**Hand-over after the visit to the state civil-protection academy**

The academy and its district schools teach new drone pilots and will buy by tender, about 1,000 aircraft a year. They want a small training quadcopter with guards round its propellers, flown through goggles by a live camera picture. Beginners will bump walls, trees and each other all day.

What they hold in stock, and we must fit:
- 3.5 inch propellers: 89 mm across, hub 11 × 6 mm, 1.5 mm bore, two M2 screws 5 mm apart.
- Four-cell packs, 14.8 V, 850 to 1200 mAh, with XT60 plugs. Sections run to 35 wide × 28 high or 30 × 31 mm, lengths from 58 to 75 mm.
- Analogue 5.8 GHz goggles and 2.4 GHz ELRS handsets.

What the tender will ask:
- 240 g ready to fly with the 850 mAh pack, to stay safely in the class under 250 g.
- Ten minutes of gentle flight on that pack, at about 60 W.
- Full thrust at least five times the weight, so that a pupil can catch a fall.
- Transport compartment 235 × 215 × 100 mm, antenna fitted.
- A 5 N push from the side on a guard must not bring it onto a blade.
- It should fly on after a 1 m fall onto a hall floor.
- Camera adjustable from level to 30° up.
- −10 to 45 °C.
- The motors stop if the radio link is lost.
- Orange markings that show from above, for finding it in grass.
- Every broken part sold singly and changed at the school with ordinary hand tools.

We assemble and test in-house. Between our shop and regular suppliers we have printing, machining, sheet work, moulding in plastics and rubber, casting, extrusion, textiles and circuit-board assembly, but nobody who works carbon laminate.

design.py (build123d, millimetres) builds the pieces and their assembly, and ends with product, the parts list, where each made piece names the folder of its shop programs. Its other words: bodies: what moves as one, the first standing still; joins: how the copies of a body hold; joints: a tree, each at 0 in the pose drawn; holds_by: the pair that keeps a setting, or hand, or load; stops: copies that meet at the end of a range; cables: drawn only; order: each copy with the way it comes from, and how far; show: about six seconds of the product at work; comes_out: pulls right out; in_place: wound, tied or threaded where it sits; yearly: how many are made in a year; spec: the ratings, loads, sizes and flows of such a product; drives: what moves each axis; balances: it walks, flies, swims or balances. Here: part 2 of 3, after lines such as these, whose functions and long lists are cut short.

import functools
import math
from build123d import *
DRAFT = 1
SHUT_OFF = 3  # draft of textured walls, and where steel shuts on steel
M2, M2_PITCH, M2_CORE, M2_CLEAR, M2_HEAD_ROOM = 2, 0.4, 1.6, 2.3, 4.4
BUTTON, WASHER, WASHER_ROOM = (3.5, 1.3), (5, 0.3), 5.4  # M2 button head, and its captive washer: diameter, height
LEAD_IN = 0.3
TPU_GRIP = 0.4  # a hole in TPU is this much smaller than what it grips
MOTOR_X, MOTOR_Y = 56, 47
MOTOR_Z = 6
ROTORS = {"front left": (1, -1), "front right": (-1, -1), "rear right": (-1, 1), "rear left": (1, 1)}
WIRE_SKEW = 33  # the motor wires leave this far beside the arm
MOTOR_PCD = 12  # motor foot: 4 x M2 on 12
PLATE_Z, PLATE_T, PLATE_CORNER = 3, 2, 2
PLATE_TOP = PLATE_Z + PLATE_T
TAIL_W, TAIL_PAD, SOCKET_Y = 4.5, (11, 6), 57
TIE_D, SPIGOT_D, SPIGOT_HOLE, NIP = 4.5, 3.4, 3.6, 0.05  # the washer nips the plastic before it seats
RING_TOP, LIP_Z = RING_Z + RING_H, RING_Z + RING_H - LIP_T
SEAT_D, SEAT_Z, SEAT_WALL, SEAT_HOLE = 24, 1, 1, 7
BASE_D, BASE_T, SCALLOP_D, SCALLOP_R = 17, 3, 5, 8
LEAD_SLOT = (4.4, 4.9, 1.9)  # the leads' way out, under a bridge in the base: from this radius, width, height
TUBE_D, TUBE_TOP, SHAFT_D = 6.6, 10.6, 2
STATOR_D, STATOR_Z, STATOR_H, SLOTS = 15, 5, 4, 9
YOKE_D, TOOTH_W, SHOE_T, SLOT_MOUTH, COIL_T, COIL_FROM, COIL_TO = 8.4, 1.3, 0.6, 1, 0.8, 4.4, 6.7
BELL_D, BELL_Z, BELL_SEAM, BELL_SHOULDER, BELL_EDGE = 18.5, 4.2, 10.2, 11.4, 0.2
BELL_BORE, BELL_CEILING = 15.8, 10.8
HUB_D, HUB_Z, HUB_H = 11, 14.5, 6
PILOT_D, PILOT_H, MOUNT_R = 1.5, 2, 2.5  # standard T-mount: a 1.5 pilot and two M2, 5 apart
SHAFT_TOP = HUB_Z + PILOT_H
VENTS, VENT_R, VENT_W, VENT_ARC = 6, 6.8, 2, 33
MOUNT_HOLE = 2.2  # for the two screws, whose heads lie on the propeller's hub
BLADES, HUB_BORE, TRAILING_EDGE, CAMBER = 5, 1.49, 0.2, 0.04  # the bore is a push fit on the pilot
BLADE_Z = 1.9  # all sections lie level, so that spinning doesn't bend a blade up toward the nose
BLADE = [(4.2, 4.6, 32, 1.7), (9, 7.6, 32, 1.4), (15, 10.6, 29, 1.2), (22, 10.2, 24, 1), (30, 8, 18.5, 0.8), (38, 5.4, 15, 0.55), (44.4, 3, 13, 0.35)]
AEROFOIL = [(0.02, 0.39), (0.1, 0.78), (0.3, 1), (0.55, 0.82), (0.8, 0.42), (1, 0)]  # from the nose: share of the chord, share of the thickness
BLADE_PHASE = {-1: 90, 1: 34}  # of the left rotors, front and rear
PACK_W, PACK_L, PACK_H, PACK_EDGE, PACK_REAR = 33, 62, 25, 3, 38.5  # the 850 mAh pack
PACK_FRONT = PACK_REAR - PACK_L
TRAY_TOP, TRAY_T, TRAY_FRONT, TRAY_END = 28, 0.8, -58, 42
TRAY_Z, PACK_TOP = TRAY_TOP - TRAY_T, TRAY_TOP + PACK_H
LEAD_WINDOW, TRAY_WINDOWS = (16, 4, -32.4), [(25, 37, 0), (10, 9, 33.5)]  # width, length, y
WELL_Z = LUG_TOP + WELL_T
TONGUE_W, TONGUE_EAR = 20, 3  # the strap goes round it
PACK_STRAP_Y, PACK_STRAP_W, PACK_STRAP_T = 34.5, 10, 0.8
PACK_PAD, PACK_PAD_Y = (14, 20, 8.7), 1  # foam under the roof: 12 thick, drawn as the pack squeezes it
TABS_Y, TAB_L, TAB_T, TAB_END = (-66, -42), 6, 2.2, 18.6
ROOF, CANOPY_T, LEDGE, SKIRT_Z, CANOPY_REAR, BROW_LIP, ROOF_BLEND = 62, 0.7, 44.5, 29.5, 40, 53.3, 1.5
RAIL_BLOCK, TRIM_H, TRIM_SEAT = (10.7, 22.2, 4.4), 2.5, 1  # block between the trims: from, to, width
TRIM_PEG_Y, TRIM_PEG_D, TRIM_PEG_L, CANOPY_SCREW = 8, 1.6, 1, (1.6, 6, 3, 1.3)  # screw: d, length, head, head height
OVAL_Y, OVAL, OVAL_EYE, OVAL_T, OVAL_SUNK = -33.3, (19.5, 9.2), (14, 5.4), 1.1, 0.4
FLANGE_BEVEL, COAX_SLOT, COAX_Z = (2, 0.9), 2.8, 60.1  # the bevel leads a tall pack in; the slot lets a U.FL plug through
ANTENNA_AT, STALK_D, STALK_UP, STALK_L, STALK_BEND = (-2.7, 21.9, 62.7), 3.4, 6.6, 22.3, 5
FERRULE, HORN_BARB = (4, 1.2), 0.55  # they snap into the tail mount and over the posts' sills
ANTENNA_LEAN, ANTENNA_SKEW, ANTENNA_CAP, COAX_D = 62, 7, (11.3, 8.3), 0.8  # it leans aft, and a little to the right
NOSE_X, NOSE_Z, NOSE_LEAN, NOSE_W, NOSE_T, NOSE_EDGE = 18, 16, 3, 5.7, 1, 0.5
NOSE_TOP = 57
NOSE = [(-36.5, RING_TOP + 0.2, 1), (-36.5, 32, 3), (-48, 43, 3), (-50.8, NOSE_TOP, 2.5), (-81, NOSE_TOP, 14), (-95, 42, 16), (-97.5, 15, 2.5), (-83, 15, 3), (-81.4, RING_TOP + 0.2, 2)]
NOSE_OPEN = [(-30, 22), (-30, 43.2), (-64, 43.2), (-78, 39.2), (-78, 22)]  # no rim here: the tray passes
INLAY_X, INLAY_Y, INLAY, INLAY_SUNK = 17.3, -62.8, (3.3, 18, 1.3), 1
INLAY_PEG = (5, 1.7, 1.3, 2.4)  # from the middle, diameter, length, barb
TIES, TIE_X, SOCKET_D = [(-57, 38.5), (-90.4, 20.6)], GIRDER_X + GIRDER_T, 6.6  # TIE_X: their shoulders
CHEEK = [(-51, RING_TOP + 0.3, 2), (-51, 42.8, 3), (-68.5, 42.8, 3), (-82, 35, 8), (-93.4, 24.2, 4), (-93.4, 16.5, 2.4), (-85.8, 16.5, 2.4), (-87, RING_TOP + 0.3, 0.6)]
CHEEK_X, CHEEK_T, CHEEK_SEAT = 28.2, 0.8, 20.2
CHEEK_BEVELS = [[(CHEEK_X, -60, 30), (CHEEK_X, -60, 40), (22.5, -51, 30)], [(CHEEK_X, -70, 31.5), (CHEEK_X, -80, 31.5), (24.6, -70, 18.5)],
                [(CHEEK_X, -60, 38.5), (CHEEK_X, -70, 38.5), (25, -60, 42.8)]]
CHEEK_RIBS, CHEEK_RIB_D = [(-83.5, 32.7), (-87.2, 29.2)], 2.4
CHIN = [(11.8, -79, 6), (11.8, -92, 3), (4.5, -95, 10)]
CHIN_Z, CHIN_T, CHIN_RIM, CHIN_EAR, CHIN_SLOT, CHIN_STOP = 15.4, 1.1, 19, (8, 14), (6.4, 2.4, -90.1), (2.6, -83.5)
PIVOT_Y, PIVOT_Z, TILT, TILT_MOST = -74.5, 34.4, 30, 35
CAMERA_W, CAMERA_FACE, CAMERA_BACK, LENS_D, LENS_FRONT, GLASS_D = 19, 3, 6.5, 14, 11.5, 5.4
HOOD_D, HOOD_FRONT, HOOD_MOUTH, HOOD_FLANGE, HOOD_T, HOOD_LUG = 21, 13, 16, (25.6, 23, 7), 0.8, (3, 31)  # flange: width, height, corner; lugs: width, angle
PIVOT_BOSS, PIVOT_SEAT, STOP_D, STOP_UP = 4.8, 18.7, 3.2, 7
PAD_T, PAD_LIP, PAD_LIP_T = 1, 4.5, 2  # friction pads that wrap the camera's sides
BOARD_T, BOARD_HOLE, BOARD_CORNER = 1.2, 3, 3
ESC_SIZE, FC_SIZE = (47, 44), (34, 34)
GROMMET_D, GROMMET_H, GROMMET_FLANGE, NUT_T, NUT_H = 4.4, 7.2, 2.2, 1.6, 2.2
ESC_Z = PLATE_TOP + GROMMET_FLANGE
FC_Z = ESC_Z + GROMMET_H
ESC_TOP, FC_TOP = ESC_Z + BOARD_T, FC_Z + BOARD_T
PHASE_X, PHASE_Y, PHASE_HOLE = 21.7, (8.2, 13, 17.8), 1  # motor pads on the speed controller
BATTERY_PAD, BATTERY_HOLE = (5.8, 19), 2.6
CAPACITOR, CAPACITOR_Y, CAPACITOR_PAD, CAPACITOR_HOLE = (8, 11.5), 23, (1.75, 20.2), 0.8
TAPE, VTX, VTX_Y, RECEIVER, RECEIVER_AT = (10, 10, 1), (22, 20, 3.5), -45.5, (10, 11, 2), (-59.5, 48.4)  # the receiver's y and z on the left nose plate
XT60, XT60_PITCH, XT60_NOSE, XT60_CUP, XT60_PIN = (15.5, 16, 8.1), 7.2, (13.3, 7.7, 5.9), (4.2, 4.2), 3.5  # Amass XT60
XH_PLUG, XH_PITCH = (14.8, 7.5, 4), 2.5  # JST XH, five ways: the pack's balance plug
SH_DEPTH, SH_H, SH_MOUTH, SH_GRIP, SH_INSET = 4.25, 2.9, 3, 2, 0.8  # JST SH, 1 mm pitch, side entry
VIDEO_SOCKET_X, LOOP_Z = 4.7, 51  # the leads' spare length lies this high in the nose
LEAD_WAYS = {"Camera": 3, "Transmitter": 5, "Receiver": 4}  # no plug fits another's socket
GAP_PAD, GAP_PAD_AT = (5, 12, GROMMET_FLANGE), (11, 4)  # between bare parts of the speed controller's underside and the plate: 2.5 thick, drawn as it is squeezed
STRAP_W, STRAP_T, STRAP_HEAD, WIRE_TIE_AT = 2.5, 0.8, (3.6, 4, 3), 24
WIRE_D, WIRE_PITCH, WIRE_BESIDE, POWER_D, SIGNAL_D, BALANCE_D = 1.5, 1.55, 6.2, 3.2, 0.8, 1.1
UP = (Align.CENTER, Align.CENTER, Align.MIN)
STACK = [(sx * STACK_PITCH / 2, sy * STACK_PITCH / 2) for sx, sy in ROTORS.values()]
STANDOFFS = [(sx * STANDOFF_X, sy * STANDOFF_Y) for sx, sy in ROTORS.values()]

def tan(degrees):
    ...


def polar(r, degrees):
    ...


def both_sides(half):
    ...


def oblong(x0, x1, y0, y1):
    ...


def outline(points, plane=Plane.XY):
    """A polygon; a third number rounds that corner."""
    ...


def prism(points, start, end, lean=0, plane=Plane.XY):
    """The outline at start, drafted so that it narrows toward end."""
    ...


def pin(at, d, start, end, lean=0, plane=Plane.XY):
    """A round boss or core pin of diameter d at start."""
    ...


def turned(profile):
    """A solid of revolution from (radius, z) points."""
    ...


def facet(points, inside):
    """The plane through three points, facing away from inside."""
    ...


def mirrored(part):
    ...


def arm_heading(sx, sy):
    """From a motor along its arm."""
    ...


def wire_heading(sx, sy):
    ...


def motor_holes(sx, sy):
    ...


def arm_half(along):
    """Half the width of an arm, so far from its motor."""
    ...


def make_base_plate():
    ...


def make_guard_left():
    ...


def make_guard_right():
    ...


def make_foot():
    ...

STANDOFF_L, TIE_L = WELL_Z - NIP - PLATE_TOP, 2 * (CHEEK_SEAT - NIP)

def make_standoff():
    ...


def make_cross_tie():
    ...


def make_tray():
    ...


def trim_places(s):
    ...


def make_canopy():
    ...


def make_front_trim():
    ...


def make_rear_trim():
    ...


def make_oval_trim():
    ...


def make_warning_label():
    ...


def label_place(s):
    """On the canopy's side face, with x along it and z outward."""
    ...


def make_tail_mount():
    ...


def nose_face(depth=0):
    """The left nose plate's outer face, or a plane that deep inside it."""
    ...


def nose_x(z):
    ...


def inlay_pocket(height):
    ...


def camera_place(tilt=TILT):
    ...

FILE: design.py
@functools.cache
def make_nose_plate_left():
    outside, pivot = nose_x(NOSE_TOP) + 0.2, (PIVOT_Y, PIVOT_Z)
    stop = tuple((camera_place(TILT_MOST) * Pos(0, CAMERA_BACK + STOP_D / 2, STOP_UP)).position)[1:]
    bosses = [(pivot, PIVOT_BOSS, CAMERA_W / 2 + PAD_T), (stop, STOP_D, CAMERA_W / 2 - 2), (TIES[1], SOCKET_D, CHIN_EAR[1]), (TIES[0], SOCKET_D, TIE_X)]
    with BuildPart() as room:
        with BuildSketch(Plane.YZ.offset(10)):
            add(outline(NOSE))
            offset(amount=-NOSE_T - 0.1)
            add(outline(oblong(INLAY_Y - 11.5, -30, NOSE_TOP - INLAY_SUNK - NOSE_T, NOSE_TOP)), mode=Mode.SUBTRACT)
        extrude(amount=11, taper=DRAFT)
        add(prism(NOSE_OPEN, 10, 21, DRAFT, Plane.YZ))
        for at, d, x in bosses:
            add(pin(at, d, x, 22, -0.7, Plane.YZ), mode=Mode.SUBTRACT)
        for a, b in ((pivot, stop), (pivot, (-87.5, 48.5)), (pivot, (-95, 29)), (pivot, (-72, NOSE_TOP - 1))):  # ribs
            length, angle = math.dist(a, b), math.degrees(math.atan2(b[1] - a[1], b[0] - a[0]))
            add(prism(oblong(0, length, -0.45, 0.45), nose_x(PIVOT_Z) - 3.5, 22, -DRAFT, Plane.YZ).moved(Pos(0, *a) * Rot(angle, 0, 0)), mode=Mode.SUBTRACT)
        split(bisect_by=nose_face(NOSE_T), keep=Keep.BOTTOM)
    with BuildPart() as plate:
        add(prism(NOSE, outside, 11, DRAFT, Plane.YZ))
        split(bisect_by=nose_face(), keep=Keep.BOTTOM)
        split(bisect_by=nose_face(NOSE_W), keep=Keep.TOP)
        chamfer([e for f in plate.faces().sort_by(SortBy.AREA)[-2:] for e in f.edges()], NOSE_EDGE)
        add(room.part, mode=Mode.SUBTRACT)
        for at, d, x in bosses:
            add(pin(at, d, x, nose_x(at[1]) - 0.6, -0.7, Plane.YZ))
        y, z = TIES[1]
        add(pin((y, z), TIE_D + 0.15, TIE_X, 10, -0.7, Plane.YZ), mode=Mode.SUBTRACT)
        add(prism(oblong(y - SOCKET_D / 2 - 0.2, y + SOCKET_D / 2 + 0.2, CHIN_Z - 2, z), CHIN_EAR[1], 10, -DRAFT, Plane.YZ), mode=Mode.SUBTRACT)  # keeps the chin from turning
        for at in TIES:
            add(pin(at, SPIGOT_HOLE, 10, 22, plane=Plane.YZ), mode=Mode.SUBTRACT)
        add(pin(pivot, M2 + 0.15, 10, 22, -0.6, Plane.YZ), mode=Mode.SUBTRACT)
        add(pin(pivot, M2_HEAD_ROOM, PIVOT_SEAT, 22, plane=Plane.YZ), mode=Mode.SUBTRACT)
        for y in TABS_Y:
            add(prism(oblong(y - TAB_L / 2 - 0.15, y + TAB_L / 2 + 0.15, RING_TOP, TRAY_Z + TAB_T + 0.05), 16, 22, plane=Plane.YZ), mode=Mode.SUBTRACT)
        add(inlay_pocket(2), mode=Mode.SUBTRACT)
    return plate.part


def make_nose_plate_right():
    return mirrored(make_nose_plate_left())


def make_nose_inlay():
    apart, d, length, barb = INLAY_PEG
    with BuildPart() as inlay:
        with BuildSketch():
            SlotOverall(INLAY[1], INLAY[0], rotation=90)
        extrude(amount=INLAY[2])
        fillet(inlay.edges().group_by(Axis.Z)[-1], 0.3)
        with Locations((0, -apart), (0, apart)):
            add(turned([(0, 0), (d / 2, 0), (d / 2, -length), (barb / 2, -length), (barb / 2, -length - 0.3), (d / 2 - 0.2, -length - 1.1), (0, -length - 1.1)]))
    return inlay.part


def cheek_scallops(more):
    """Open seats for the two tie screws, and the way to the camera's pivot screw."""
    seats = [(TIES[0], 90, CHEEK_SEAT, WASHER_ROOM), (TIES[1], 160, CHEEK_SEAT, WASHER_ROOM), ((PIVOT_Y, PIVOT_Z), 123, 17 + more, M2_HEAD_ROOM)]
    scallops = []
    for at, way, x, w in seats:
        with BuildPart() as scallop:
            with BuildSketch(Plane.YZ.offset(x - more)):
                with Locations(Location(at, way) * Pos(3, 0)):
                    SlotCenterToCenter(6, w + 2 * more)
            extrude(amount=12, taper=-DRAFT)
        scallops.append(scallop.part)
    return scallops


@functools.cache
def cheek_room():
    with BuildPart() as room:
        with BuildSketch(Plane.YZ.offset(17)):
            add(outline(CHEEK))
            offset(amount=-CHEEK_T)
            add(outline(oblong(-100, -80, 10, RING_TOP + 0.3 + CHEEK_T)), mode=Mode.SUBTRACT)
        extrude(amount=CHEEK_X - CHEEK_T - 17, taper=SHUT_OFF)
        for points in CHEEK_BEVELS:
            split(bisect_by=facet(points, (0, -70, 35)).offset(-CHEEK_T), keep=Keep.BOTTOM)
        add(pin(TIES[0], WASHER_ROOM + 2 * CHEEK_T, 16, CHEEK_SEAT, -DRAFT, Plane.YZ), mode=Mode.SUBTRACT)
        for scallop in cheek_scallops(CHEEK_T):
            add(scallop, mode=Mode.SUBTRACT)
    return room.part


@functools.cache
def make_cheek_left():
    with BuildPart() as cheek:
        add(prism(CHEEK, 17, CHEEK_X, SHUT_OFF, Plane.YZ))
        for at in CHEEK_RIBS:
            add(pin(at, CHEEK_RIB_D, 17, CHEEK_X - 1.5, SHUT_OFF, Plane.YZ))
        for points in CHEEK_BEVELS:
            split(bisect_by=facet(points, (0, -70, 35)), keep=Keep.BOTTOM)
        add(cheek_room(), mode=Mode.SUBTRACT)
        for scallop in cheek_scallops(0):
            add(scallop, mode=Mode.SUBTRACT)
        for at in TIES:
            add(pin(at, SPIGOT_HOLE, 16, 23, plane=Plane.YZ), mode=Mode.SUBTRACT)
        split(bisect_by=nose_face(), keep=Keep.TOP)
    return cheek.part


def make_cheek_right():
    return mirrored(make_cheek_left())


def make_chin():
    y, z = TIES[1]
    with BuildPart() as chin:
        add(prism(both_sides(CHIN), CHIN_Z, CHIN_RIM, SHUT_OFF))
        with BuildSketch(Plane.XY.offset(CHIN_RIM)):
            add(outline(both_sides(CHIN)))
            offset(amount=-CHIN_T - 0.4)
        extrude(amount=CHIN_Z + CHIN_T - CHIN_RIM, mode=Mode.SUBTRACT)
        for s in (-1, 1):  # ears that grip the lower cross tie
            r = SOCKET_D / 2
            add(prism([(y - r - 0.1, CHIN_Z), (y + r + 0.1, CHIN_Z), (y + r - 0.1, z + r, r - 0.3), (y - r + 0.1, z + r, r - 0.3)], s * CHIN_EAR[0], s * CHIN_EAR[1], plane=Plane.YZ))
        add(pin((0, CHIN_STOP[1]), CHIN_STOP[0] + 0.6, CHIN_Z + CHIN_T, PIVOT_Z - HOOD_D / 2, 2))  # stops the camera level
        add(pin((y, z), TIE_D - TPU_GRIP, -15, 15, plane=Plane.YZ), mode=Mode.SUBTRACT)
        w, length, at = CHIN_SLOT
        add(prism(oblong(-w / 2, w / 2, at - length / 2, at + length / 2), CHIN_Z, CHIN_Z + CHIN_T), mode=Mode.SUBTRACT)
    return chin.part


def make_lens_hood():
    """Along z, from the camera's face forward."""
    r, bore, length, lens = HOOD_D / 2, (LENS_D - TPU_GRIP) / 2, HOOD_FRONT - CAMERA_FACE, LENS_FRONT - CAMERA_FACE
    with BuildPart() as hood:
        add(turned([(bore + LEAD_IN, 0), (bore + HOOD_T, 0), (bore + HOOD_T + 0.15, lens - 1), (r - HOOD_T - 0.15, lens - 1), (r - HOOD_T, 0), (r + 0.8, 0), (r + 0.8, 1.2), (r + 0.1, 2),
                    (r - 0.05, length - 0.4), (r - 0.45, length), (r - 1.1, length), (HOOD_MOUTH / 2 + 0.3, length - 1), (HOOD_MOUTH / 2, length - 0.6), (HOOD_MOUTH / 2 - 0.4, length - 0.6), (bore, lens), (bore, LEAD_IN)]))
        with BuildSketch():
            RectangleRounded(*HOOD_FLANGE)
            Circle(r, mode=Mode.SUBTRACT)
        extrude(amount=HOOD_T)
        for s in (-1, 1):
            add(prism(oblong(r - 0.5, r + 2.2, -HOOD_LUG[0] / 2, HOOD_LUG[0] / 2), 0, 4, 4), rotation=(0, 0, -90 + s * HOOD_LUG[1]))
    return hood.part


def make_camera_pad():
    """On the camera's left side, in the camera's own axes."""
    side, rim, lean = CAMERA_W / 2, CAMERA_W / 2 + PAD_LIP_T, PAD_LIP * tan(DRAFT)
    half = [(side, side), (side - PAD_LIP, side + lean), (side - PAD_LIP, rim - 0.8), (side, rim), (side + PAD_T, rim - PAD_T)]
    with BuildPart() as pad:
        add(prism([*half, *[(x, -y) for x, y in reversed(half)]], -CAMERA_BACK, CAMERA_FACE - 0.2))
        add(pin((0, 0), M2 + 0.1, 0, CAMERA_W, plane=Plane.YZ), mode=Mode.SUBTRACT)
    return pad.part


# ---------------------------------------------------------------- motors and propellers

def make_motor_base():
    """With the tube that holds its two ball bearings; the leads leave along x."""
    r, c, (start, w, h) = BASE_D / 2, LEAD_IN, LEAD_SLOT
    with BuildPart() as base:
        add(turned([(SHAFT_D / 2 + 0.03, 0), (r - c, 0), (r, c), (r, BASE_T - c), (r - c, BASE_T), (TUBE_D / 2, BASE_T), (TUBE_D / 2, TUBE_TOP), (SHAFT_D / 2 + 0.03, TUBE_TOP)]))
        with BuildSketch():
            with PolarLocations(SCALLOP_R, 3, 90, 270):
                Circle(SCALLOP_D / 2)
            with PolarLocations(MOTOR_PCD / 2, 4, 45):
                Circle(M2 / 2)
        extrude(amount=BASE_T, mode=Mode.SUBTRACT)
        add(prism(oblong(start, r, -w / 2, w / 2), 0, h), mode=Mode.SUBTRACT)
    return base.part


def make_stator_core():
    with BuildPart() as core:
        with BuildSketch(Plane.XY.offset(STATOR_Z)):
            Circle(STATOR_D / 2)
            Circle(STATOR_D / 2 - SHOE_T, mode=Mode.SUBTRACT)
            with PolarLocations(STATOR_D / 2, SLOTS, 180 / SLOTS):
                Rectangle(2, SLOT_MOUTH, mode=Mode.SUBTRACT)
            with PolarLocations(0, SLOTS):
                Rectangle(STATOR_D / 2 - SHOE_T / 2, TOOTH_W, align=(Align.MIN, Align.CENTER))
            Circle(YOKE_D / 2)
            Circle(TUBE_D / 2, mode=Mode.SUBTRACT)
        extrude(amount=STATOR_H)
    return core.part


def make_stator_winding():
    with BuildPart() as coil:
        with BuildSketch(Plane.YZ.offset(COIL_FROM)):
            with Locations((0, STATOR_Z + STATOR_H / 2)):
                RectangleRounded(TOOTH_W + 2 * COIL_T, STATOR_H + 2.4, COIL_T + 0.3)
                Rectangle(TOOTH_W, STATOR_H, mode=Mode.SUBTRACT)
        extrude(amount=COIL_TO - COIL_FROM)
    with BuildPart() as winding:
        with PolarLocations(0, SLOTS):
            add(coil.part)
        add(turned(oblong(COIL_FROM + 0.2, COIL_FROM + 1.4, STATOR_Z - 1.8, STATOR_Z - 1)))  # star point and phase ends
    return winding.part


def make_bell():
    """With its magnet ring and shaft."""
    r, c, hub, pilot, shaft = BELL_D / 2, BELL_EDGE, HUB_D / 2, PILOT_D / 2, SHAFT_D / 2
    with BuildPart() as bell:
        add(turned([(0, 0), (shaft, 0), (shaft, BELL_CEILING), (BELL_BORE / 2, BELL_CEILING), (BELL_BORE / 2, BELL_Z), (r - c, BELL_Z), (r, BELL_Z + c), (r, BELL_SEAM - c), (r - c, BELL_SEAM), (r, BELL_SEAM + c),
                    (r, BELL_SHOULDER), (hub, HUB_Z - 0.8), (hub, HUB_Z), (pilot, HUB_Z), (pilot, SHAFT_TOP - c), (pilot - c, SHAFT_TOP), (0, SHAFT_TOP)]))
        with BuildSketch(Plane.XY.offset(BELL_CEILING)):
            for k in range(VENTS):
                SlotArc(Edge.make_circle(VENT_R, start_angle=k * 360 / VENTS - VENT_ARC / 2, end_angle=k * 360 / VENTS + VENT_ARC / 2), VENT_W)
            with PolarLocations(MOUNT_R, 2):
                Circle(M2 / 2)
        extrude(amount=HUB_Z - BELL_CEILING, mode=Mode.SUBTRACT)
    return bell.part


def blade_point(row, hand, share):
    """y and z of a section's camber line, that share of the chord behind its nose; hand 1 turns anticlockwise."""
    _, chord, angle, _ = row
    y, z = polar(chord * (0.5 - share), angle)
    return hand * y, BLADE_Z + z + CAMBER * chord * (4 * share * (1 - share) - 0.5)


def blade(hand):
    with BuildPart() as body:
        for row in BLADE:
            stations = [(*blade_point(row, hand, u), (full * (row[3] - 0.3 * TRAILING_EDGE) + u * TRAILING_EDGE) / 2) for u, full in AEROFOIL]
            with BuildSketch(Plane.YZ.offset(row[0])):
                with BuildLine():
                    skin = Spline(*[(y, z + half) for y, z, half in reversed(stations)], blade_point(row, hand, 0), *[(y, z - half) for y, z, half in stations])
                    Line(skin @ 0, skin @ 1)
                make_face()
        loft()
    return body.part


@functools.cache
def propeller(hand):
    r, bore, lean = HUB_D / 2, HUB_BORE / 2, HUB_H * tan(0.6)
    with BuildPart() as body:
        with PolarLocations(0, BLADES):
            add(blade(hand))
        add(turned([(bore + LEAD_IN, 0), (r, 0), (r - lean, HUB_H - LEAD_IN), (r - lean - LEAD_IN, HUB_H), (bore + LEAD_IN, HUB_H), (bore, HUB_H - LEAD_IN), (bore, LEAD_IN)]))
        with PolarLocations(MOUNT_R, 2):
            add(pin((0, 0), MOUNT_HOLE, HUB_H, 0, -0.6), mode=Mode.SUBTRACT)
    return body.part


def make_propeller_ccw():
    return propeller(1)


def make_propeller_cw():
    return propeller(-1)


# ---------------------------------------------------------------- electrics

def board(size, holes=()):
    with BuildPart() as laminate:
        with BuildSketch():
            RectangleRounded(*size, BOARD_CORNER)
            for places, d in [(STACK, BOARD_HOLE), *holes]:
                with Locations(*places):
                    Circle(d / 2, mode=Mode.SUBTRACT)
        extrude(amount=BOARD_T)
    return laminate.part


def make_speed_controller():
    phases = [(sx * PHASE_X, sy * y) for sx, sy in ROTORS.values() for y in PHASE_Y]
    return board(ESC_SIZE, [(phases, PHASE_HOLE), (both_sides([BATTERY_PAD]), BATTERY_HOLE), (both_sides([CAPACITOR_PAD]), CAPACITOR_HOLE)])


def make_flight_controller():
    return board(FC_SIZE)


def make_grommet():
    r, waist = GROMMET_D / 2, BOARD_HOLE / 2
    return turned([(M2 / 2, 0), (r - 0.4, 0), (r, 0.5), (r, GROMMET_FLANGE), (waist, GROMMET_FLANGE), (waist, GROMMET_FLANGE + BOARD_T), (r, GROMMET_FLANGE + BOARD_T), (r, GROMMET_H - 0.5), (r - 0.4, GROMMET_H), (M2 / 2, GROMMET_H)])


def make_camera():
    """Along z, forward from the pivot."""
    with BuildPart() as camera:
        add(prism([(x, y, 2) for x, y in oblong(-CAMERA_W / 2, CAMERA_W / 2, -CAMERA_W / 2, CAMERA_W / 2)], -CAMERA_BACK, CAMERA_FACE))
        add(turned([(0, CAMERA_FACE), (LENS_D / 2, CAMERA_FACE), (LENS_D / 2, LENS_FRONT - LEAD_IN), (LENS_D / 2 - LEAD_IN, LENS_FRONT), (GLASS_D / 2 + 0.9, LENS_FRONT - 1), (GLASS_D / 2 + 0.5, LENS_FRONT - 0.5),
                    (GLASS_D / 2, LENS_FRONT - 0.5), (GLASS_D / 2, LENS_FRONT - 2), (0, LENS_FRONT - 2)]))
        for s in (-1, 1):
            add(pin((0, 0), M2, s * CAMERA_W / 2, s * (CAMERA_W / 2 - 3.5), plane=Plane.YZ), mode=Mode.SUBTRACT)
    return camera.part


def make_lens():
    with BuildPart() as lens:
        with BuildSketch(Plane.XZ):
            with BuildLine():
                Polyline((0, LENS_FRONT), (0, LENS_FRONT - 2), (GLASS_D / 2, LENS_FRONT - 2), (GLASS_D / 2, LENS_FRONT - 0.9))
                TangentArc((0, LENS_FRONT), (GLASS_D / 2, LENS_FRONT - 0.9), tangent=(1, 0))
            make_face()
        revolve()
    return lens.part


def make_antenna():
    d, h = ANTENNA_CAP
    knee, way = Vector(0, 0, STALK_UP), (Rot(0, 0, ANTENNA_SKEW) * Rot(-ANTENNA_LEAN, 0, 0) * Pos(0, 0, 1)).position
    with BuildPart() as antenna:
        with BuildLine():
            FilletPolyline((0, 0, 0), knee, knee + way * STALK_L, radius=STALK_BEND)
        with BuildSketch():
            Circle(STALK_D / 2)
        sweep()
        add(turned([(0, 0), (STALK_D / 2 - 0.2, 0), (FERRULE[0] / 2, 0.5), (FERRULE[0] / 2, FERRULE[1]), (0, FERRULE[1])]))
        with Locations(Plane(knee + way * STALK_L, z_dir=way)):
            add(turned([(0, -0.5), (STALK_D / 2 + 0.3, -0.5), (STALK_D / 2 + 0.8, 0.6), (d / 2 - 0.9, 0.6), (d / 2 - 0.7, 0), (d / 2, 0, 0.4), (d / 2, h, 1), (0, h)]))
    return antenna.part


def make_battery():
    with BuildPart() as pack:
        Box(PACK_W, PACK_L, PACK_H, align=UP)
        fillet(pack.edges().filter_by(Axis.Y), PACK_EDGE)
        chamfer([e for f in pack.faces().filter_by(Axis.Y) for e in f.edges()], 0.4)
    return pack.part


def make_balance_plug():
    with BuildPart() as plug:
        Box(*XH_PLUG, align=UP)
        with Locations(Plane.XZ.offset(XH_PLUG[1] / 2) * Pos(0, XH_PLUG[2] / 2)), GridLocations(XH_PITCH, 0, 5, 1):
            Box(1, 1, 6, mode=Mode.SUBTRACT)
    return plug.part


def make_pack_strap():
    """Drawn tight round the tray's tongue, the pack and its balance plug."""
    held = both_sides([(TONGUE_W / 2, TRAY_Z), (PACK_W / 2, TRAY_TOP, PACK_EDGE), (PACK_W / 2, PACK_TOP - 1, PACK_EDGE), (XH_PLUG[0] / 2, PACK_TOP + XH_PLUG[2])])
    with BuildPart() as band:
        with BuildSketch(Plane.XZ):
            add(outline(held))
            offset(amount=PACK_STRAP_T)
        extrude(amount=PACK_STRAP_W / 2, both=True)
        with Locations((0, 0, PACK_TOP + XH_PLUG[2])):  # its buckle
            Box(6, PACK_STRAP_W + 2.4, PACK_STRAP_T + 0.8, align=UP)
        add(prism(held, -PACK_STRAP_W, PACK_STRAP_W, plane=Plane.XZ), mode=Mode.SUBTRACT)
    return band.part


def make_capacitor():
    """Lying along y from its bung, with both leads bent down."""
    (d, length), (x, y) = CAPACITOR, CAPACITOR_PAD
    with BuildPart() as capacitor:
        add(turned([(0, 0), (d / 2, 0, 0.4), (d / 2, 1.2), (d / 2 - 0.4, 1.8), (d / 2, 2.4), (d / 2, length, 0.5), (0, length)]), rotation=(-90, 0, 0))
        for s in (-1, 1):
            with BuildLine():
                FilletPolyline((s * x, 0.2, 0), (s * x, y - CAPACITOR_Y, 0), (s * x, y - CAPACITOR_Y, ESC_Z - 0.4 - CAPACITOR_Z), radius=0.5)
            with BuildSketch(Plane.XZ.offset(-0.2)):
                with Locations((s * x, 0)):
                    Circle(0.3)
            sweep()
    return capacitor.part


def make_tape():
    with BuildPart() as pad:
        Box(*TAPE, align=UP)
    return pad.part


def make_gap_pad():
    with BuildPart() as pad:
        Box(*GAP_PAD, align=UP)
    return pad.part


def make_pack_pad():
    """It hangs from z = 0, holds the coax up, and is bevelled where the pack comes in."""
    (w, length, t), x = PACK_PAD, ANTENNA_AT[0]
    with BuildPart() as pad:
        Box(w, length, t, align=(Align.CENTER, Align.CENTER, Align.MAX))
        chamfer(pad.edges().group_by(Axis.Z)[0].sort_by(Axis.Y)[-1], t - 2)
        add(prism(oblong(x - 0.6, x + 0.6, -length, length), 0, COAX_Z - COAX_D / 2 - 0.1 - ROOF + CANOPY_T), mode=Mode.SUBTRACT)
    return pad.part


def make_transmitter():
    w, length, h = VTX
    with BuildPart() as unit:
        add(prism([(x, y, 1.5) for x, y in oblong(-w / 2, w / 2, -length / 2, length / 2)], 0, 1.8))
        add(prism([(x, y, 0.5) for x, y in oblong(-w / 4, w / 4, 1 - length / 2, length / 2 - 4)], 1.8, h))  # shield can
        add(pin((ANTENNA_AT[0], length / 2 - 2), 2, 1.8, h))  # U.FL socket
    return unit.part


def make_receiver():
    w, length, h = RECEIVER
    with BuildPart() as unit:
        add(prism([(x, y, 1) for x, y in oblong(-w / 2, w / 2, -length / 2, length / 2)], 0, h))
        add(prism(oblong(-1.2, 1.2, 0, 3), h, h + 3))  # ceramic antenna
    return unit.part


def xt60_body(size, start, end):
    """The keyed section of an XT60: square on the plus side (+x), bevelled on the minus side."""
    w, h = size[0] / 2, size[2] / 2
    return prism([(w, -h), (w, h), (h / 2 - w, h), (-w, h / 2), (-w, -h / 2), (h / 2 - w, -h)], -start, -end, plane=Plane.XZ)


def make_battery_socket():
    length, (cup_d, cup_l) = XT60[1], XT60_CUP
    with BuildPart() as socket:
        add(xt60_body(XT60, -length / 2, length / 2))
        add(xt60_body(XT60_NOSE, length / 2 - XT60_NOSE[1], length / 2), mode=Mode.SUBTRACT)
        for s in (-1, 1):
            add(pin((s * XT60_PITCH / 2, 0), cup_d, length / 2, length / 2 + cup_l, plane=Plane.XZ))
            add(pin((s * XT60_PITCH / 2, 0), XT60_PIN, XT60_NOSE[1] - length / 2, 1 - length / 2, plane=Plane.XZ))
    return socket.part


def make_battery_plug():
    with BuildPart() as plug:
        add(xt60_body(XT60, 0, XT60[1] - XT60_NOSE[1]))
        add(xt60_body(XT60_NOSE, -XT60_NOSE[1], 0))
        for s in (-1, 1):
            add(pin((s * XT60_PITCH / 2, 0), XT60_PIN, XT60_NOSE[1], 0.5, plane=Plane.XZ), mode=Mode.SUBTRACT)
    return plug.part


def sh_nose(ways, tight=0):
    """The keyed part of a JST SH plug that goes into its socket."""
    w = (ways + 1 + tight) / 2
    return prism(both_sides([(w - 0.4, 0.5), (w - 0.4, 1.4), (w, 1.4), (w, SH_H - 0.5)]), 0, -SH_MOUTH, plane=Plane.XZ)

def make_signal_socket(ways):
    """Its mouth is at the origin and faces -y."""
    with BuildPart() as socket:
        Box(ways + 2, SH_DEPTH, SH_H, align=(Align.CENTER, Align.MIN, Align.MIN))
        add(sh_nose(ways), mode=Mode.SUBTRACT)
    return socket.part


def make_signal_plug(ways):
    with BuildPart() as plug:
        add(prism(oblong(-ways / 2 - 1, ways / 2 + 1, -SH_GRIP, 0), 0.2, SH_H))
        add(sh_nose(ways, 0.04))
    return plug.part


def strap(held, head):
    """A cable tie along x, drawn tight round the section held, with its head at that y and z."""
    with BuildPart() as tie:
        with BuildSketch(Plane.YZ):
            add(outline(held))
            offset(amount=STRAP_T)
        extrude(amount=STRAP_W / 2, both=True)
        with Locations((0, *head)):
            Box(*STRAP_HEAD, align=(Align.CENTER, Align.MAX, Align.MIN))
        add(prism(held, -STRAP_W, STRAP_W, plane=Plane.YZ), mode=Mode.SUBTRACT)
    return tie.part


def make_wire_tie():
    half, out = arm_half(WIRE_TIE_AT + STRAP_W / 2), WIRE_BESIDE + WIRE_PITCH + WIRE_D / 2 + 0.05
    return strap([(-half, 0), (out - 0.6, 0), (out, 0.6), (out, PLATE_T - 0.4), (out - 0.4, PLATE_T), (-half, PLATE_T)], (0.5, PLATE_T + 0.1))  # its head lies under the spoke


def make_socket_tie():
    half, w, h, middle = TAIL_W / 2, XT60[0] / 2, XT60[2] / 2, PLATE_T + TAPE[2] + XT60[2] / 2
    return strap([(-half, 0), (half, 0), (w, middle - h), (w, middle + h), (h / 2 - w, middle + h), (-w, middle + h / 2), (-w, middle - h / 2), (h / 2 - w, middle - h)], (-w - 0.1, middle - h / 2))


def make_screw(length):
    with BuildPart() as screw:
        add(turned([(0, -length), (0.76, -length), (M2 / 2, 0.24 - length), (M2 / 2, 0), (1.9, 0), (1.9, 1.8), (1.75, 2), (0, 2)]))
        with BuildSketch(Plane.XY.offset(2)):
            RegularPolygon(0.75, 6, major_radius=False)
        extrude(amount=-1.1, mode=Mode.SUBTRACT)
    return screw.part


def make_button_screw(length, washer=False):
    """An M2 button head screw; with a captive washer, z = 0 is the washer's underside."""
    (d, h), (washer_d, t) = BUTTON, WASHER if washer else (0, 0)
    with BuildPart() as screw:
        with BuildSketch(Plane.XZ):
            with BuildLine():
                Polyline((1, t + h), (0, t + h), (0, t - length), (0.76, t - length), (M2 / 2, t + 0.24 - length), (M2 / 2, t), (d / 2, t), (d / 2, t + 0.3))
                RadiusArc((1, t + h), (d / 2, t + 0.3), 2)
            make_face()
        revolve()
        if washer:
            Cylinder(washer_d / 2, t, align=UP)
        with BuildSketch(Plane.XY.offset(t + h)):
            RegularPolygon(0.65, 6, major_radius=False)
        extrude(amount=-0.9, mode=Mode.SUBTRACT)
    return screw.part


def make_canopy_screw():
    d, length, head, h = CANOPY_SCREW
    with BuildPart() as screw:
        add(turned([(0, -length), (0.15, -length), (d / 2, 1.3 - length), (d / 2, 0), (head / 2, 0), (head / 2, h * 0.5), (head * 0.32, h), (0, h)]))
        with Locations((0, 0, h)), PolarLocations(0, 2, angular_range=180):
            Box(head * 0.55, 0.4, h, mode=Mode.SUBTRACT)
    return screw.part


def make_lock_nut():
    with BuildPart() as nut:
        with BuildSketch():
            RegularPolygon(2, 6, major_radius=False)
            Circle(M2 / 2, mode=Mode.SUBTRACT)
        extrude(amount=NUT_T)
        add(turned([(M2 / 2, NUT_T), (1.9, NUT_T), (1.9, NUT_H - 0.3), (1.6, NUT_H), (M2 / 2, NUT_H)]))
    return nut.part


SIDES = (1, -1)
STATORS = [Pos(sx * MOTOR_X, sy * MOTOR_Y, MOTOR_Z) * Rot(0, 0, wire_heading(sx, sy)) for sx, sy in ROTORS.values()]
BELLS = [Pos(sx * MOTOR_X, sy * MOTOR_Y, MOTOR_Z) * Rot(0, 0, 90 - sx * (90 - BLADE_PHASE[sy])) for sx, sy in ROTORS.values()]
CAMERA = camera_place() * Rot(90, 0, 0)
UPWARD = Rot(180, 0, 0)  # a screw that goes in from below
XT60_Z, CAPACITOR_Z = (PLATE_TOP + TAPE[2] + h / 2 for h in (XT60[2], CAPACITOR[0]))
RADIO = Location(Plane((nose_x(RECEIVER_AT[1]) - NOSE_T / math.cos(math.radians(NOSE_LEAN)), *RECEIVER_AT), (tan(NOSE_LEAN), 0, 1), -nose_face().z_dir)) * Rot(0, 0, 180)  # its antenna is forward
TAPES = [Pos(0, VTX_Y, TRAY_TOP), RADIO, Pos(0, SOCKET_Y, PLATE_TOP), Pos(0, CAPACITOR_Y + CAPACITOR[1] / 2, PLATE_TOP)]
STACK_SOCKETS = [Pos(SH_INSET - size[0] / 2, 0, z) * Rot(0, 0, -90) for size, z in ((ESC_SIZE, ESC_TOP), (FC_SIZE, FC_TOP))]
LEAD_SOCKETS = {"Camera": Pos(-VIDEO_SOCKET_X, SH_INSET - FC_SIZE[1] / 2, FC_TOP), "Transmitter": Pos(VIDEO_SOCKET_X, SH_INSET - FC_SIZE[1] / 2, FC_TOP),
                "Receiver": Pos(0, FC_SIZE[1] / 2 - SH_INSET, FC_TOP) * Rot(0, 0, 180)}
WIRE_TIES = [Location((sx * MOTOR_X, sy * MOTOR_Y, PLATE_Z), arm_heading(sx, sy)) * Pos(WIRE_TIE_AT, 0) * Rot(0, 0, 90 - 90 * sx * sy) for sx, sy in ROTORS.values()]


def sideways(s, x, at):
    """A place on side s whose z points outward."""
    return Pos(s * x, *at) * Rot(0, s * 90, 0)


if __name__ == "__main__":
    foot, standoff, tie, inlay, front_trim, rear_trim = make_foot(), make_standoff(), make_cross_tie(), make_nose_inlay(), make_front_trim(), make_rear_trim()
    base, core, winding, bell = make_motor_base(), make_stator_core(), make_stator_winding(), make_bell()
    grommet, lock_nut, camera_pad, canopy_screw, label = make_grommet(), make_lock_nut(), make_camera_pad(), make_canopy_screw(), make_warning_label()
    screw_8, screw_12, button_5, button_20, washer_screw = make_screw(8), make_screw(12), make_button_screw(5), make_button_screw(20), make_button_screw(5, True)
    socket_8, plug_8, tape, gap_pad, wire_tie = make_signal_socket(8), make_signal_plug(8), make_tape(), make_gap_pad(), make_wire_tie()
    assembly = Compound(children=[
        Pos(0, 0, PLATE_Z) * make_base_plate(),  # Base plate-1
        Pos() * make_guard_left(),  # Guard left-1
        Pos() * make_guard_right(),  # Guard right-1
        *[Pos(sx * MOTOR_X, sy * MOTOR_Y) * foot for sx, sy in ROTORS.values()],  # Foot
        *[Pos(x, y, PLATE_TOP) * standoff for x, y in STANDOFFS],  # Standoff
        Pos() * make_tray(),  # Battery tray-1
        Pos() * make_canopy(),  # Canopy-1
        *[trim_places(s)[0] * front_trim for s in SIDES],  # Front trim
        *[trim_places(s)[1] * rear_trim for s in SIDES],  # Rear trim
        Pos(0, OVAL_Y, ROOF - OVAL_SUNK) * make_oval_trim(),  # Oval trim-1
        *[label_place(s) * label for s in SIDES],  # Warning label
        Pos() * make_tail_mount(),  # Tail mount-1
        Pos(ANTENNA_AT) * make_antenna(),  # Video antenna-1
        Pos() * make_nose_plate_left(),  # Nose plate left-1
        Pos() * make_nose_plate_right(),  # Nose plate right-1
        *[Pos(s * INLAY_X, INLAY_Y, NOSE_TOP - INLAY_SUNK) * inlay for s in SIDES],  # Nose inlay
        Pos() * make_cheek_left(),  # Cheek left-1
        Pos() * make_cheek_right(),  # Cheek right-1
        *[sideways(1, -TIE_L / 2, at) * tie for at in TIES],  # Cross tie
        Pos() * make_chin(),  # Chin-1
        CAMERA * make_camera(),  # Camera-1
        CAMERA * make_lens(),  # Camera lens-1
        CAMERA * Pos(0, 0, CAMERA_FACE) * make_lens_hood(),  # Lens hood-1
        *[CAMERA * Rot(0, 0, turn) * camera_pad for turn in (0, 180)],  # Camera pad
        *[place * base for place in STATORS],  # Motor base
        *[place * core for place in STATORS],  # Stator core
        *[place * winding for place in STATORS],  # Stator winding
        *[place * bell for place in BELLS],  # Motor bell
        *[place * Pos(0, 0, HUB_Z) * make_propeller_cw() for place in BELLS[0::2]],  # Propeller CW
        *[place * Pos(0, 0, HUB_Z) * make_propeller_ccw() for place in BELLS[1::2]],  # Propeller CCW
        *[place * Pos(s * MOUNT_R, 0, HUB_Z + HUB_H) * screw_8 for place in BELLS for s in SIDES],  # Propeller screw
        Pos(0, 0, ESC_Z) * make_speed_controller(),  # Speed controller-1
        *[Pos(s * GAP_PAD_AT[0], s * GAP_PAD_AT[1], PLATE_TOP) * gap_pad for s in SIDES],  # Thermal pad
        Pos(0, 0, FC_Z) * make_flight_controller(),  # Flight controller-1
        *[Pos(x, y, z - GROMMET_FLANGE) * grommet for z in (ESC_Z, FC_Z) for x, y in STACK],  # Grommet
        *[Pos(x, y, PLATE_TOP + 2 * GROMMET_H) * lock_nut for x, y in STACK],  # Stack nut
        Pos(0, CAPACITOR_Y, CAPACITOR_Z) * make_capacitor(),  # Capacitor-1
        *[place * socket_8 for place in STACK_SOCKETS],  # Stack socket
        *[place * plug_8 for place in STACK_SOCKETS],  # Stack plug
        LEAD_SOCKETS["Camera"] * make_signal_socket(LEAD_WAYS["Camera"]),  # Camera socket-1
        LEAD_SOCKETS["Camera"] * make_signal_plug(LEAD_WAYS["Camera"]),  # Camera plug-1
        LEAD_SOCKETS["Transmitter"] * make_signal_socket(LEAD_WAYS["Transmitter"]),  # Transmitter socket-1
        LEAD_SOCKETS["Transmitter"] * make_signal_plug(LEAD_WAYS["Transmitter"]),  # Transmitter plug-1
        LEAD_SOCKETS["Receiver"] * make_signal_socket(LEAD_WAYS["Receiver"]),  # Receiver socket-1
        LEAD_SOCKETS["Receiver"] * make_signal_plug(LEAD_WAYS["Receiver"]),  # Receiver plug-1
        *[place * tape for place in TAPES],  # Foam tape
        Pos(0, PACK_PAD_Y, ROOF - CANOPY_T) * make_pack_pad(),  # Battery pad-1
        Pos(0, VTX_Y, TRAY_TOP + TAPE[2]) * make_transmitter(),  # Video transmitter-1
        RADIO * Pos(0, 0, TAPE[2]) * make_receiver(),  # Radio receiver-1
        Pos(0, SOCKET_Y, XT60_Z) * make_battery_socket(),  # Battery socket-1
        Pos(0, SOCKET_Y + XT60[1] / 2, XT60_Z) * make_battery_plug(),  # Battery plug-1
        Pos(0, SOCKET_Y - TAPE[1] / 2 - STRAP_W / 2 - 0.1, PLATE_Z) * Rot(0, 0, -90) * make_socket_tie(),  # Socket tie-1
        *[place * wire_tie for place in WIRE_TIES],  # Wire tie
        Pos(0, PACK_FRONT + PACK_L / 2, TRAY_TOP) * make_battery(),  # Battery-1
        Pos(0, PACK_STRAP_Y, PACK_TOP) * make_balance_plug(),  # Balance plug-1
        Pos(0, PACK_STRAP_Y) * make_pack_strap(),  # Battery strap-1
        *[Pos(x, y, PLATE_Z) * UPWARD * button_5 for side in ROTORS.values() for x, y in motor_holes(*side)],  # Motor screw
        *[Pos(x, y, PLATE_Z) * UPWARD * button_5 for x, y in STANDOFFS],  # Frame screw
        *[Pos(x, y, WELL_Z) * washer_screw for x, y in STANDOFFS],  # Tray screw
        *[Pos(x, y, PLATE_Z) * UPWARD * button_20 for x, y in STACK],  # Stack screw
        *[sideways(s, CHEEK_SEAT, at) * washer_screw for s in SIDES for at in TIES],  # Nose screw
        *[sideways(s, PIVOT_SEAT, (PIVOT_Y, PIVOT_Z)) * screw_12 for s in SIDES],  # Pivot screw
        *[place * Pos(0, 0, TRIM_SEAT) * canopy_screw for s in SIDES for place in trim_places(s)],  # Canopy screw
    ])


# ---------------------------------------------------------------- wiring

def wire(d, colour, corners, start="frame", rest="frame", bend=4):
    """A wire by its corners, each rounded to bend x d; it leaves the body named start, and goes on along the one named rest."""
    points = [Vector(p) for p in corners]
    ways = [(b - a).normalized() for a, b in zip(points, points[1:])]
    through = [(points[0], ways[0])]
    for corner, before, after in zip(points[1:], ways, ways[1:]):
        lead = bend * d * tan(before.get_angle(after) / 2)
        through += [(corner - before * lead, before), (corner + after * lead, after)]
    through = [(p, way) for (p, way), (q, _) in zip(through, through[1:] + [(points[-1], None)]) if p is points[0] or (q - p).length > 0.3] + [(points[-1], ways[-1])]
    return {"d": d, "finish": f"{colour} rubber", "through": [[rest if k else start, [round(v, 2) for v in p], [round(v, 3) for v in way]] for k, (p, way) in enumerate(through)]}


def motor_wire(sx, sy, k):
    """Phase k (-1, 0, 1): out of the base's slot, beside the arm and through its tie, to the pad. It is soldered from below, where nothing covers the pads."""
    motor, side, pad, under = Pos(MOTOR_X, MOTOR_Y), WIRE_BESIDE + k * WIRE_PITCH, PHASE_Y[1 - k], ESC_Z - WIRE_D / 2
    out, arm, leaves, lies = Rot(0, 0, wire_heading(1, 1)), Rot(0, 0, arm_heading(1, 1)), MOTOR_Z + LEAD_SLOT[2] / 2, PLATE_Z + PLATE_T / 2
    knee = WIRE_BESIDE / tan(WIRE_SKEW) - k * WIRE_PITCH * tan(WIRE_SKEW / 2)
    places = [out * Pos(LEAD_SLOT[0], k * WIRE_PITCH, leaves), arm * Pos(knee, side, leaves), arm * Pos(SEAT_D / 2 + 2, side, leaves), arm * Pos(WIRE_TIE_AT - 3.5, side, lies),
              arm * Pos(WIRE_TIE_AT + 5.5 - 0.7 * k, side, lies)]
    corners = [tuple((motor * place).position) for place in places] + [(PHASE_X + 8.5 + k * WIRE_PITCH, pad, under), (PHASE_X, pad, under)]
    return wire(WIRE_D, "black", [(sx * x, sy * y, z) for x, y, z in corners], bend=3.4)


def plug_end(socket, ways, k, out=0):
    """Where wire k leaves the plug in that socket, or a point so far out from it."""
    return tuple((socket * Pos(k - (ways - 1) / 2, -SH_GRIP - out, SH_H / 2)).position)


def lead_end(name, k):
    return plug_end(LEAD_SOCKETS[name], LEAD_WAYS[name], k)


def stack_wire(k):
    low, high = (plug_end(socket, 8, k) for socket in STACK_SOCKETS)
    return [low, (low[0] - 4, *low[1:]), (low[0] - 4, *high[1:]), high]


def camera_wire(k):
    """Like the two other leads of the nose, it has 35 to spare, so that it is plugged in with the deck held above the frame."""
    x, y, z = end = lead_end("Camera", k)
    back, corner = (tuple((CAMERA * Pos(x, 4, -CAMERA_BACK - out)).position) for out in (0, 6.3))
    return [back, corner, (x, corner[1], LOOP_Z), (x, LEAD_WINDOW[2], LOOP_Z), (x, LEAD_WINDOW[2], z), end]


def transmitter_wire(k):
    x, y, z = end = lead_end("Transmitter", k)
    pad = (x + 3.5, VTX_Y - 6)
    return [(*pad, TRAY_TOP + TAPE[2] + 1.8), (*pad, LOOP_Z), (x, LEAD_WINDOW[2], LOOP_Z), (x, LEAD_WINDOW[2], z), end]


def receiver_wire(k):
    x, y, z = end = lead_end("Receiver", k)
    pad, over_board = (RADIO * Pos(k - 1.5, -4, TAPE[2] + RECEIVER[2])).position, z + 7
    return [tuple(pad), (x, pad.Y, pad.Z), (x, LEAD_WINDOW[2], pad.Z), (x, LEAD_WINDOW[2], over_board), (x, y + 4, over_board), (x, y + 4, z), end]


def power_wire(s):
    (x, y), z, cup = BATTERY_PAD, ESC_TOP + POWER_D / 2, SOCKET_Y - XT60[1] / 2 - XT60_CUP[1]
    return [(s * x, y, z), (s * x, CAPACITOR_Y + CAPACITOR[1], z), (s * XT60_PITCH / 2, cup - 2.5, XT60_Z), (s * XT60_PITCH / 2, cup, XT60_Z)]


def pack_wire(s):
    x, z, plug = s * XT60_PITCH / 2, TRAY_TOP + 10, SOCKET_Y + 1.5 * XT60[1] - XT60_NOSE[1]
    return [(x, PACK_REAR, z), (x, PACK_REAR + 26, z), (x, plug + 11.5, RING_TOP), (x, plug + 11.5, XT60_Z), (x, plug, XT60_Z)]


def balance_wire(k):
    """It doubles back to its plug, which the strap holds on top of the pack."""
    x, z = (k - 2) * XH_PITCH, PACK_TOP + XH_PLUG[2] / 2
    return [(x, PACK_REAR, z - 8), (x, PACK_REAR + 4.5, z - 8), (x, PACK_REAR + 4.5, z), (x, PACK_STRAP_Y + XH_PLUG[1] / 2, z)]


def coax():
    """A loop in the nose lets it be plugged in with the canopy 50 above its place; over the pack it lies in the pad and in the tail mount's flange."""
    (x, y, z), socket, low, beside = ANTENNA_AT, VTX_Y + VTX[1] / 2 - 2, TRAY_TOP + 11, (-VTX[0] / 2, VTX_Y - 6)
    return [(x, socket, TRAY_TOP + TAPE[2] + VTX[2]), (x, socket, low), (*beside, low), (*beside, LOOP_Z + 2), (x, VTX_Y + 4, COAX_Z), (x, y, COAX_Z), (x, y, z)]


# ---------------------------------------------------------------- product

def copies(name, numbers):
    return [f"{name}-{n}" for n in (range(1, numbers + 1) if isinstance(numbers, int) else numbers)]


def put(names, way=None, travel=30):
    return {"put": [names] if isinstance(names, str) else names, **({"from": way, "travel": travel} if way else {})}


def thread(male, d, pitch, start, end):
    return {"male": male, "d": d, "pitch": pitch, "from": list(start), "to": list(end)}


def made(folder, material, finish, **more):
    return {"folder": folder, "material": material, "finish": finish, **more}


def bought(name, material, finish, grams, **more):
    return {"bought": name, "material": material, "finish": finish, "grams": grams, **more}


def button_screw(length, grams, finish="blackened steel", washer=False):
    name = f"button head screw M2x{length}, hex socket, class 10.9, fully threaded, with {'captive washer 5 x 0.3 and ' * washer}thread lock"
    return bought(name, "bolt steel 23MnB4", finish, grams, threads=[thread(True, M2, M2_PITCH, (0, 0, 0), (0, 0, WASHER[1] * washer - length))])


def leads(end):
    return [f"{name} {end}-1" for name in LEAD_WAYS]


def motor_of(n):
    return [f"{name}-{n}" for name in ("Motor base", "Stator core", "Stator winding", "Motor bell")]


def propeller_of(n):
    return f"Propeller {'CW' if n % 2 else 'CCW'}-{(n + 1) // 2}"


def rotor_body(n):
    return [f"Motor bell-{n}", propeller_of(n), *copies("Propeller screw", (2 * n - 1, 2 * n))]


def front_propeller_step(n, s):
    """It tips off its short pilot, about the blade ends under the nose, and slides out over the ring."""
    return {"put": [propeller_of(n)], "turn": {"at": [s * NOSE_X, -MOTOR_Y, MOTOR_Z + SHAFT_TOP], "axis": [0, -s, 0], "angle": 8}, "path": [[s * 20, 0, 3], [0, 0, 15]]}


def spin(turns):
    """Diagonal rotors turn the same way."""
    return {f"{name} propeller": 360 * turns * sx * sy for name, (sx, sy) in ROTORS.items()}


ABOVE, BELOW, LEFT, RIGHT, BEHIND = [0, 0, 1], [0, 0, -1], [1, 0, 0], [-1, 0, 0], [0, 1, 0]
LENS_WAY = [0, *[round(v, 3) for v in polar(1, 180 - TILT)]]
BLACK, ORANGE, SMOKE, ANODISED = "#1c1c1e plastic", "#f26a10 plastic", "#77777a clear plastic", "#1a1a1c anodised"
MOTORS, LEAD_COLOURS = range(1, 5), ("red", "black", "yellow", "white")
MOTOR = "brushless outrunner motor 1504, 3000 KV, 4S, 15 A peak, balanced, T-mount with a short shaft 1.5"
TAPED = [("Battery tray-1", "Video transmitter-1"), ("Nose plate left-1", "Radio receiver-1"), ("Base plate-1", "Battery socket-1"), ("Base plate-1", "Capacitor-1")]
CAMERA_UNIT = "FPV camera 19 mm, 1200 TVL, 5 V 0.6 W, M12 lens"
TIE = "cable tie 2.5 x 100, nylon, 80 N"
PATCH_SCREW = "ISO4762 M2x{} with nylon locking patch"  # a liquid lock would crack the propellers and the camera's case

product = {
    "name": "T3.5 FPV training quadcopter",
    "yearly": 1000,
    "pieces": {
        "Base plate": made("base_plate", "aluminium 7075-T6", ANODISED),  # the nearest stock to carbon laminate: its arms bend before they break, and it cools the speed controller
        "Guard left": made("guard_left", "PA6-GF30", BLACK),  # plain PA6 would bend onto a blade once damp
        "Guard right": made("guard_right", "PA6-GF30", BLACK),
        "Foot": made("foot", "TPU", ORANGE),
        "Standoff": made("standoff", "aluminium 6061-T6", ANODISED),
        "Cross tie": made("cross_tie", "aluminium 6061-T6", ANODISED),
        "Battery tray": made("battery_tray", "PA6-GF30", BLACK),
        "Canopy": made("canopy", "PA6", "#2a2a2c plastic"),
        "Front trim": made("front_trim", "PC-ABS", ORANGE),
        "Rear trim": made("rear_trim", "PC-ABS", ORANGE),
        "Oval trim": made("oval_trim", "PC-ABS", ORANGE),
        "Tail mount": made("tail_mount", "TPU", ORANGE),
        "Nose plate left": made("nose_plate_left", "PA6", BLACK),
        "Nose plate right": made("nose_plate_right", "PA6", BLACK),
        "Nose inlay": made("nose_inlay", "TPU", ORANGE),
        "Cheek left": made("cheek_left", "PA6", BLACK),
        "Cheek right": made("cheek_right", "PA6", BLACK),
        "Chin": made("chin", "TPU", BLACK),
        "Lens hood": made("lens_hood", "TPU", BLACK),
        "Camera pad": made("camera_pad", "TPU", ORANGE),
        "Speed controller": made("speed_controller", "FR4", BLACK),
        "Flight controller": made("flight_controller", "FR4", BLACK),
        "Motor base": bought(MOTOR, "aluminium 7075-T6", ANODISED, 1.9, threads=[thread(False, M2, M2_PITCH, (x, y, 0), (x, y, BASE_T)) for x, y in (polar(MOTOR_PCD / 2, 45 + 90 * k) for k in range(4))]),
        "Stator core": bought(MOTOR, "electrical steel M270-35A", "dark grey paint", 1.9),
        "Stator winding": bought(MOTOR, "copper", "copper", 1.5),
        "Motor bell": bought(MOTOR, "aluminium and steel", ANODISED, 4.2, threads=[thread(False, M2, M2_PITCH, (s * MOUNT_R, 0, HUB_Z), (s * MOUNT_R, 0, BELL_CEILING)) for s in SIDES]),
        "Propeller CW": bought("propeller 3.5 x 2.5, five blades, T-mount 1.5, balanced, clockwise", "PC", SMOKE, 1.7),
        "Propeller CCW": bought("propeller 3.5 x 2.5, five blades, T-mount 1.5, balanced, anticlockwise", "PC", SMOKE, 1.7),
        "Camera": bought(CAMERA_UNIT, "ABS", BLACK, 3.9, threads=[thread(False, M2, M2_PITCH, (s * CAMERA_W / 2, 0, 0), (s * (CAMERA_W / 2 - 3.5), 0, 0)) for s in SIDES]),
        "Camera lens": bought(CAMERA_UNIT, "glass", "#10141c clear", 0.1),
        "Video transmitter": bought("video transmitter 5.8 GHz 400 mW, 5 V 2 W", "FR4", BLACK, 2.5),
        "Video antenna": bought("antenna 5.8 GHz RHCP, U.FL coax", "ABS", BLACK, 1.5),
        "Radio receiver": bought("radio receiver ELRS 2.4 GHz, ceramic antenna, 5 V 0.3 W", "FR4", BLACK, 0.5),
        "Battery": bought("LiPo battery pack 4S 14.8 V 850 mAh 75C, with keyed XT60 lead and balance lead", "lithium polymer", "#303034 plastic", 98),  # it is charged outside the aircraft
        "Balance plug": bought("plug JST XHP-5", "PA6", "white plastic", 0.3),
        "Battery plug": bought("plug XT60-F, 60 A", "PA6", "yellow plastic", 3.4),
        "Battery socket": bought("socket XT60-M, 60 A", "PA6", "yellow plastic", 3.3),
        "Battery strap": bought("battery strap 10 x 180, hook and loop, non-slip", "fabric", BLACK, 1.4, flexible=True),
        "Capacitor": bought("electrolytic capacitor 330 uF 35 V, low ESR, 8 x 11.5", "aluminium", BLACK, 1),
        "Stack socket": bought("socket JST SM08B-SRSS-TB", "PA6", "white plastic", 0.15),
        "Stack plug": bought("plug JST SHR-08V-S-B", "PA6", "white plastic", 0.08),
        "Camera socket": bought("socket JST SM03B-SRSS-TB", "PA6", "white plastic", 0.09),
        "Camera plug": bought("plug JST SHR-03V-S-B", "PA6", "white plastic", 0.04),
        "Transmitter socket": bought("socket JST SM05B-SRSS-TB", "PA6", "white plastic", 0.11),
        "Transmitter plug": bought("plug JST SHR-05V-S-B", "PA6", "white plastic", 0.06),
        "Receiver socket": bought("socket JST SM04B-SRSS-TB", "PA6", "white plastic", 0.1),
        "Receiver plug": bought("plug JST SHR-04V-S-B", "PA6", "white plastic", 0.05),
        "Thermal pad": bought("thermal pad 5 x 12 x 2.5, soft insulating silicone gap filler, 6 W/mK, adhesive on one side", "silicone", "dark grey plastic", 0.5),
        "Grommet": bought("damping grommet M2 x 7.2, silicone", "silicone", ORANGE, 0.09),
        "Stack nut": {"bought": "ISO10511 M2"},  # run down until it just touches the grommet
        "Foam tape": bought("double-sided foam tape pad 10 x 10 x 1", "foam", "dark grey plastic", 0.05),
        "Battery pad": bought("self-adhesive PU foam wedge 14 x 20 x 12", "foam", "dark grey plastic", 0.2),
        "Warning label": bought("self-adhesive label 32 x 7, polycarbonate film 0.2, printed MOTORS OFF AT HANDSET BEFORE YOU REACH IN", "PC", "yellow plastic", 0.05),
        "Wire tie": bought(TIE, "PA6", BLACK, 0.1, flexible=True),
        "Socket tie": bought(TIE, "PA6", BLACK, 0.12, flexible=True),
        "Motor screw": button_screw(5, 0.18),  # a longer one would reach the winding
        "Frame screw": button_screw(5, 0.18),
        "Tray screw": button_screw(5, 0.22, washer=True),
        "Stack screw": button_screw(20, 0.5),  # tightened in the plate's thread, it stands as a stud
        "Nose screw": button_screw(5, 0.22, "zinc steel", washer=True),
        "Pivot screw": {"bought": PATCH_SCREW.format(12), "finish": "blackened steel"},
        "Propeller screw": {"bought": PATCH_SCREW.format(8), "finish": "blackened steel"},  # an M2x10 would touch the bearing tube
        "Canopy screw": {"bought": "TAPPING 1.6x6", "finish": "blackened steel"},
    },
    "bodies": {
        "frame": ["Base plate-1"],
        **{f"{name} rotor": rotor_body(n) for n, name in zip(MOTORS, ROTORS)},
        "camera": ["Camera-1", "Camera lens-1", "Lens hood-1", *copies("Pivot screw", 2), *copies("Camera pad", 2)],
        "battery": ["Battery-1", "Balance plug-1"],
    },
    # The feet also lie behind a bead
    "joins": [
        *[[f"Motor bell-{n}", propeller_of(n), "press"] for n in MOTORS],
        *[[f"Foot-{n}", f"Guard {name.split()[1]}-1", "press"] for n, name in zip(MOTORS, ROTORS)],
        ["Warning label-1", "Canopy-1", "glue"], ["Warning label-2", "Canopy-1", "glue"],
        ["Oval trim-1", "Canopy-1", "glue"], ["Battery pad-1", "Canopy-1", "glue"], ["Tail mount-1", "Canopy-1", "snap"], ["Video antenna-1", "Tail mount-1", "snap"],
        ["Nose inlay-1", "Nose plate left-1", "snap"], ["Nose inlay-2", "Nose plate right-1", "snap"],
        ["Chin-1", "Cross tie-2", "press"], ["Lens hood-1", "Camera-1", "press"], ["Camera lens-1", "Camera-1", "glue"],
        ["Capacitor-1", "Speed controller-1", "solder"], ["Stack socket-1", "Speed controller-1", "solder"],
        *[[socket, "Flight controller-1", "solder"] for socket in ["Stack socket-2", *leads("socket")]],
        *[[pad, "Base plate-1", "glue"] for pad in copies("Thermal pad", 2)],
        *[[f"{kind} plug-{n}", f"{kind} socket-{n}", "press"] for kind, count in (("Stack", 2), ("Camera", 1), ("Transmitter", 1), ("Receiver", 1), ("Battery", 1)) for n in range(1, count + 1)],
        *[[pad, name, "glue"] for pad, pair in zip(copies("Foam tape", 4), TAPED) for name in pair],
        *[[tie, "Base plate-1", "tie"] for tie in ["Socket tie-1", *copies("Wire tie", 4)]],
        ["Battery strap-1", "Battery tray-1", "tie"], ["Balance plug-1", "Battery-1", "rests"],
    ],
    "joints": [
        *[{"name": f"{name} propeller", "type": "hinge", "on": "frame", "moves": f"{name} rotor", "at": [sx * MOTOR_X, sy * MOTOR_Y, MOTOR_Z], "axis": ABOVE} for name, (sx, sy) in ROTORS.items()],
        {"name": "camera tilt", "type": "hinge", "on": "frame", "moves": "camera", "at": [0, PIVOT_Y, PIVOT_Z], "axis": RIGHT, "range": [-TILT, TILT_MOST - TILT], "holds_by": ["Camera pad-1", "Nose plate left-1"]},
        {"name": "battery", "type": "slide", "on": "frame", "moves": "battery", "at": [0, PACK_FRONT, TRAY_TOP], "axis": BEHIND, "range": [0, TRAY_END - PACK_FRONT], "comes_out": True,
         "holds_by": ["Battery strap-1", "Battery-1"]},
    ],
    "stops": [{"joint": "camera tilt", "at": -TILT, "between": ["Lens hood-1", "Chin-1"]}, {"joint": "camera tilt", "at": TILT_MOST - TILT, "between": ["Camera-1", "Nose plate left-1"]},
              {"joint": "battery", "at": 0, "between": ["Battery-1", "Battery tray-1"]}],
    # 3000 rpm a volt gives 3.2 mN m an ampere: 6.3 A lasting, 12.6 A peak. A propeller hovers at 11,500 rpm, and gives 4.4 N at the peak torque and 28,000 rpm.
    # That is full throttle: 9.3 V of back EMF and 12.6 A through 0.43 ohm make up the pack's 14.8 V. It reaches 36,000 rpm only in fast flight
    "drives": [{"joint": f"{name} propeller", "by": [f"Stator core-{n}", f"Motor bell-{n}"], "rated": 0.02, "peak": 0.04, "speed": 216000} for n, name in zip(MOTORS, ROTORS)],
    "balances": True,
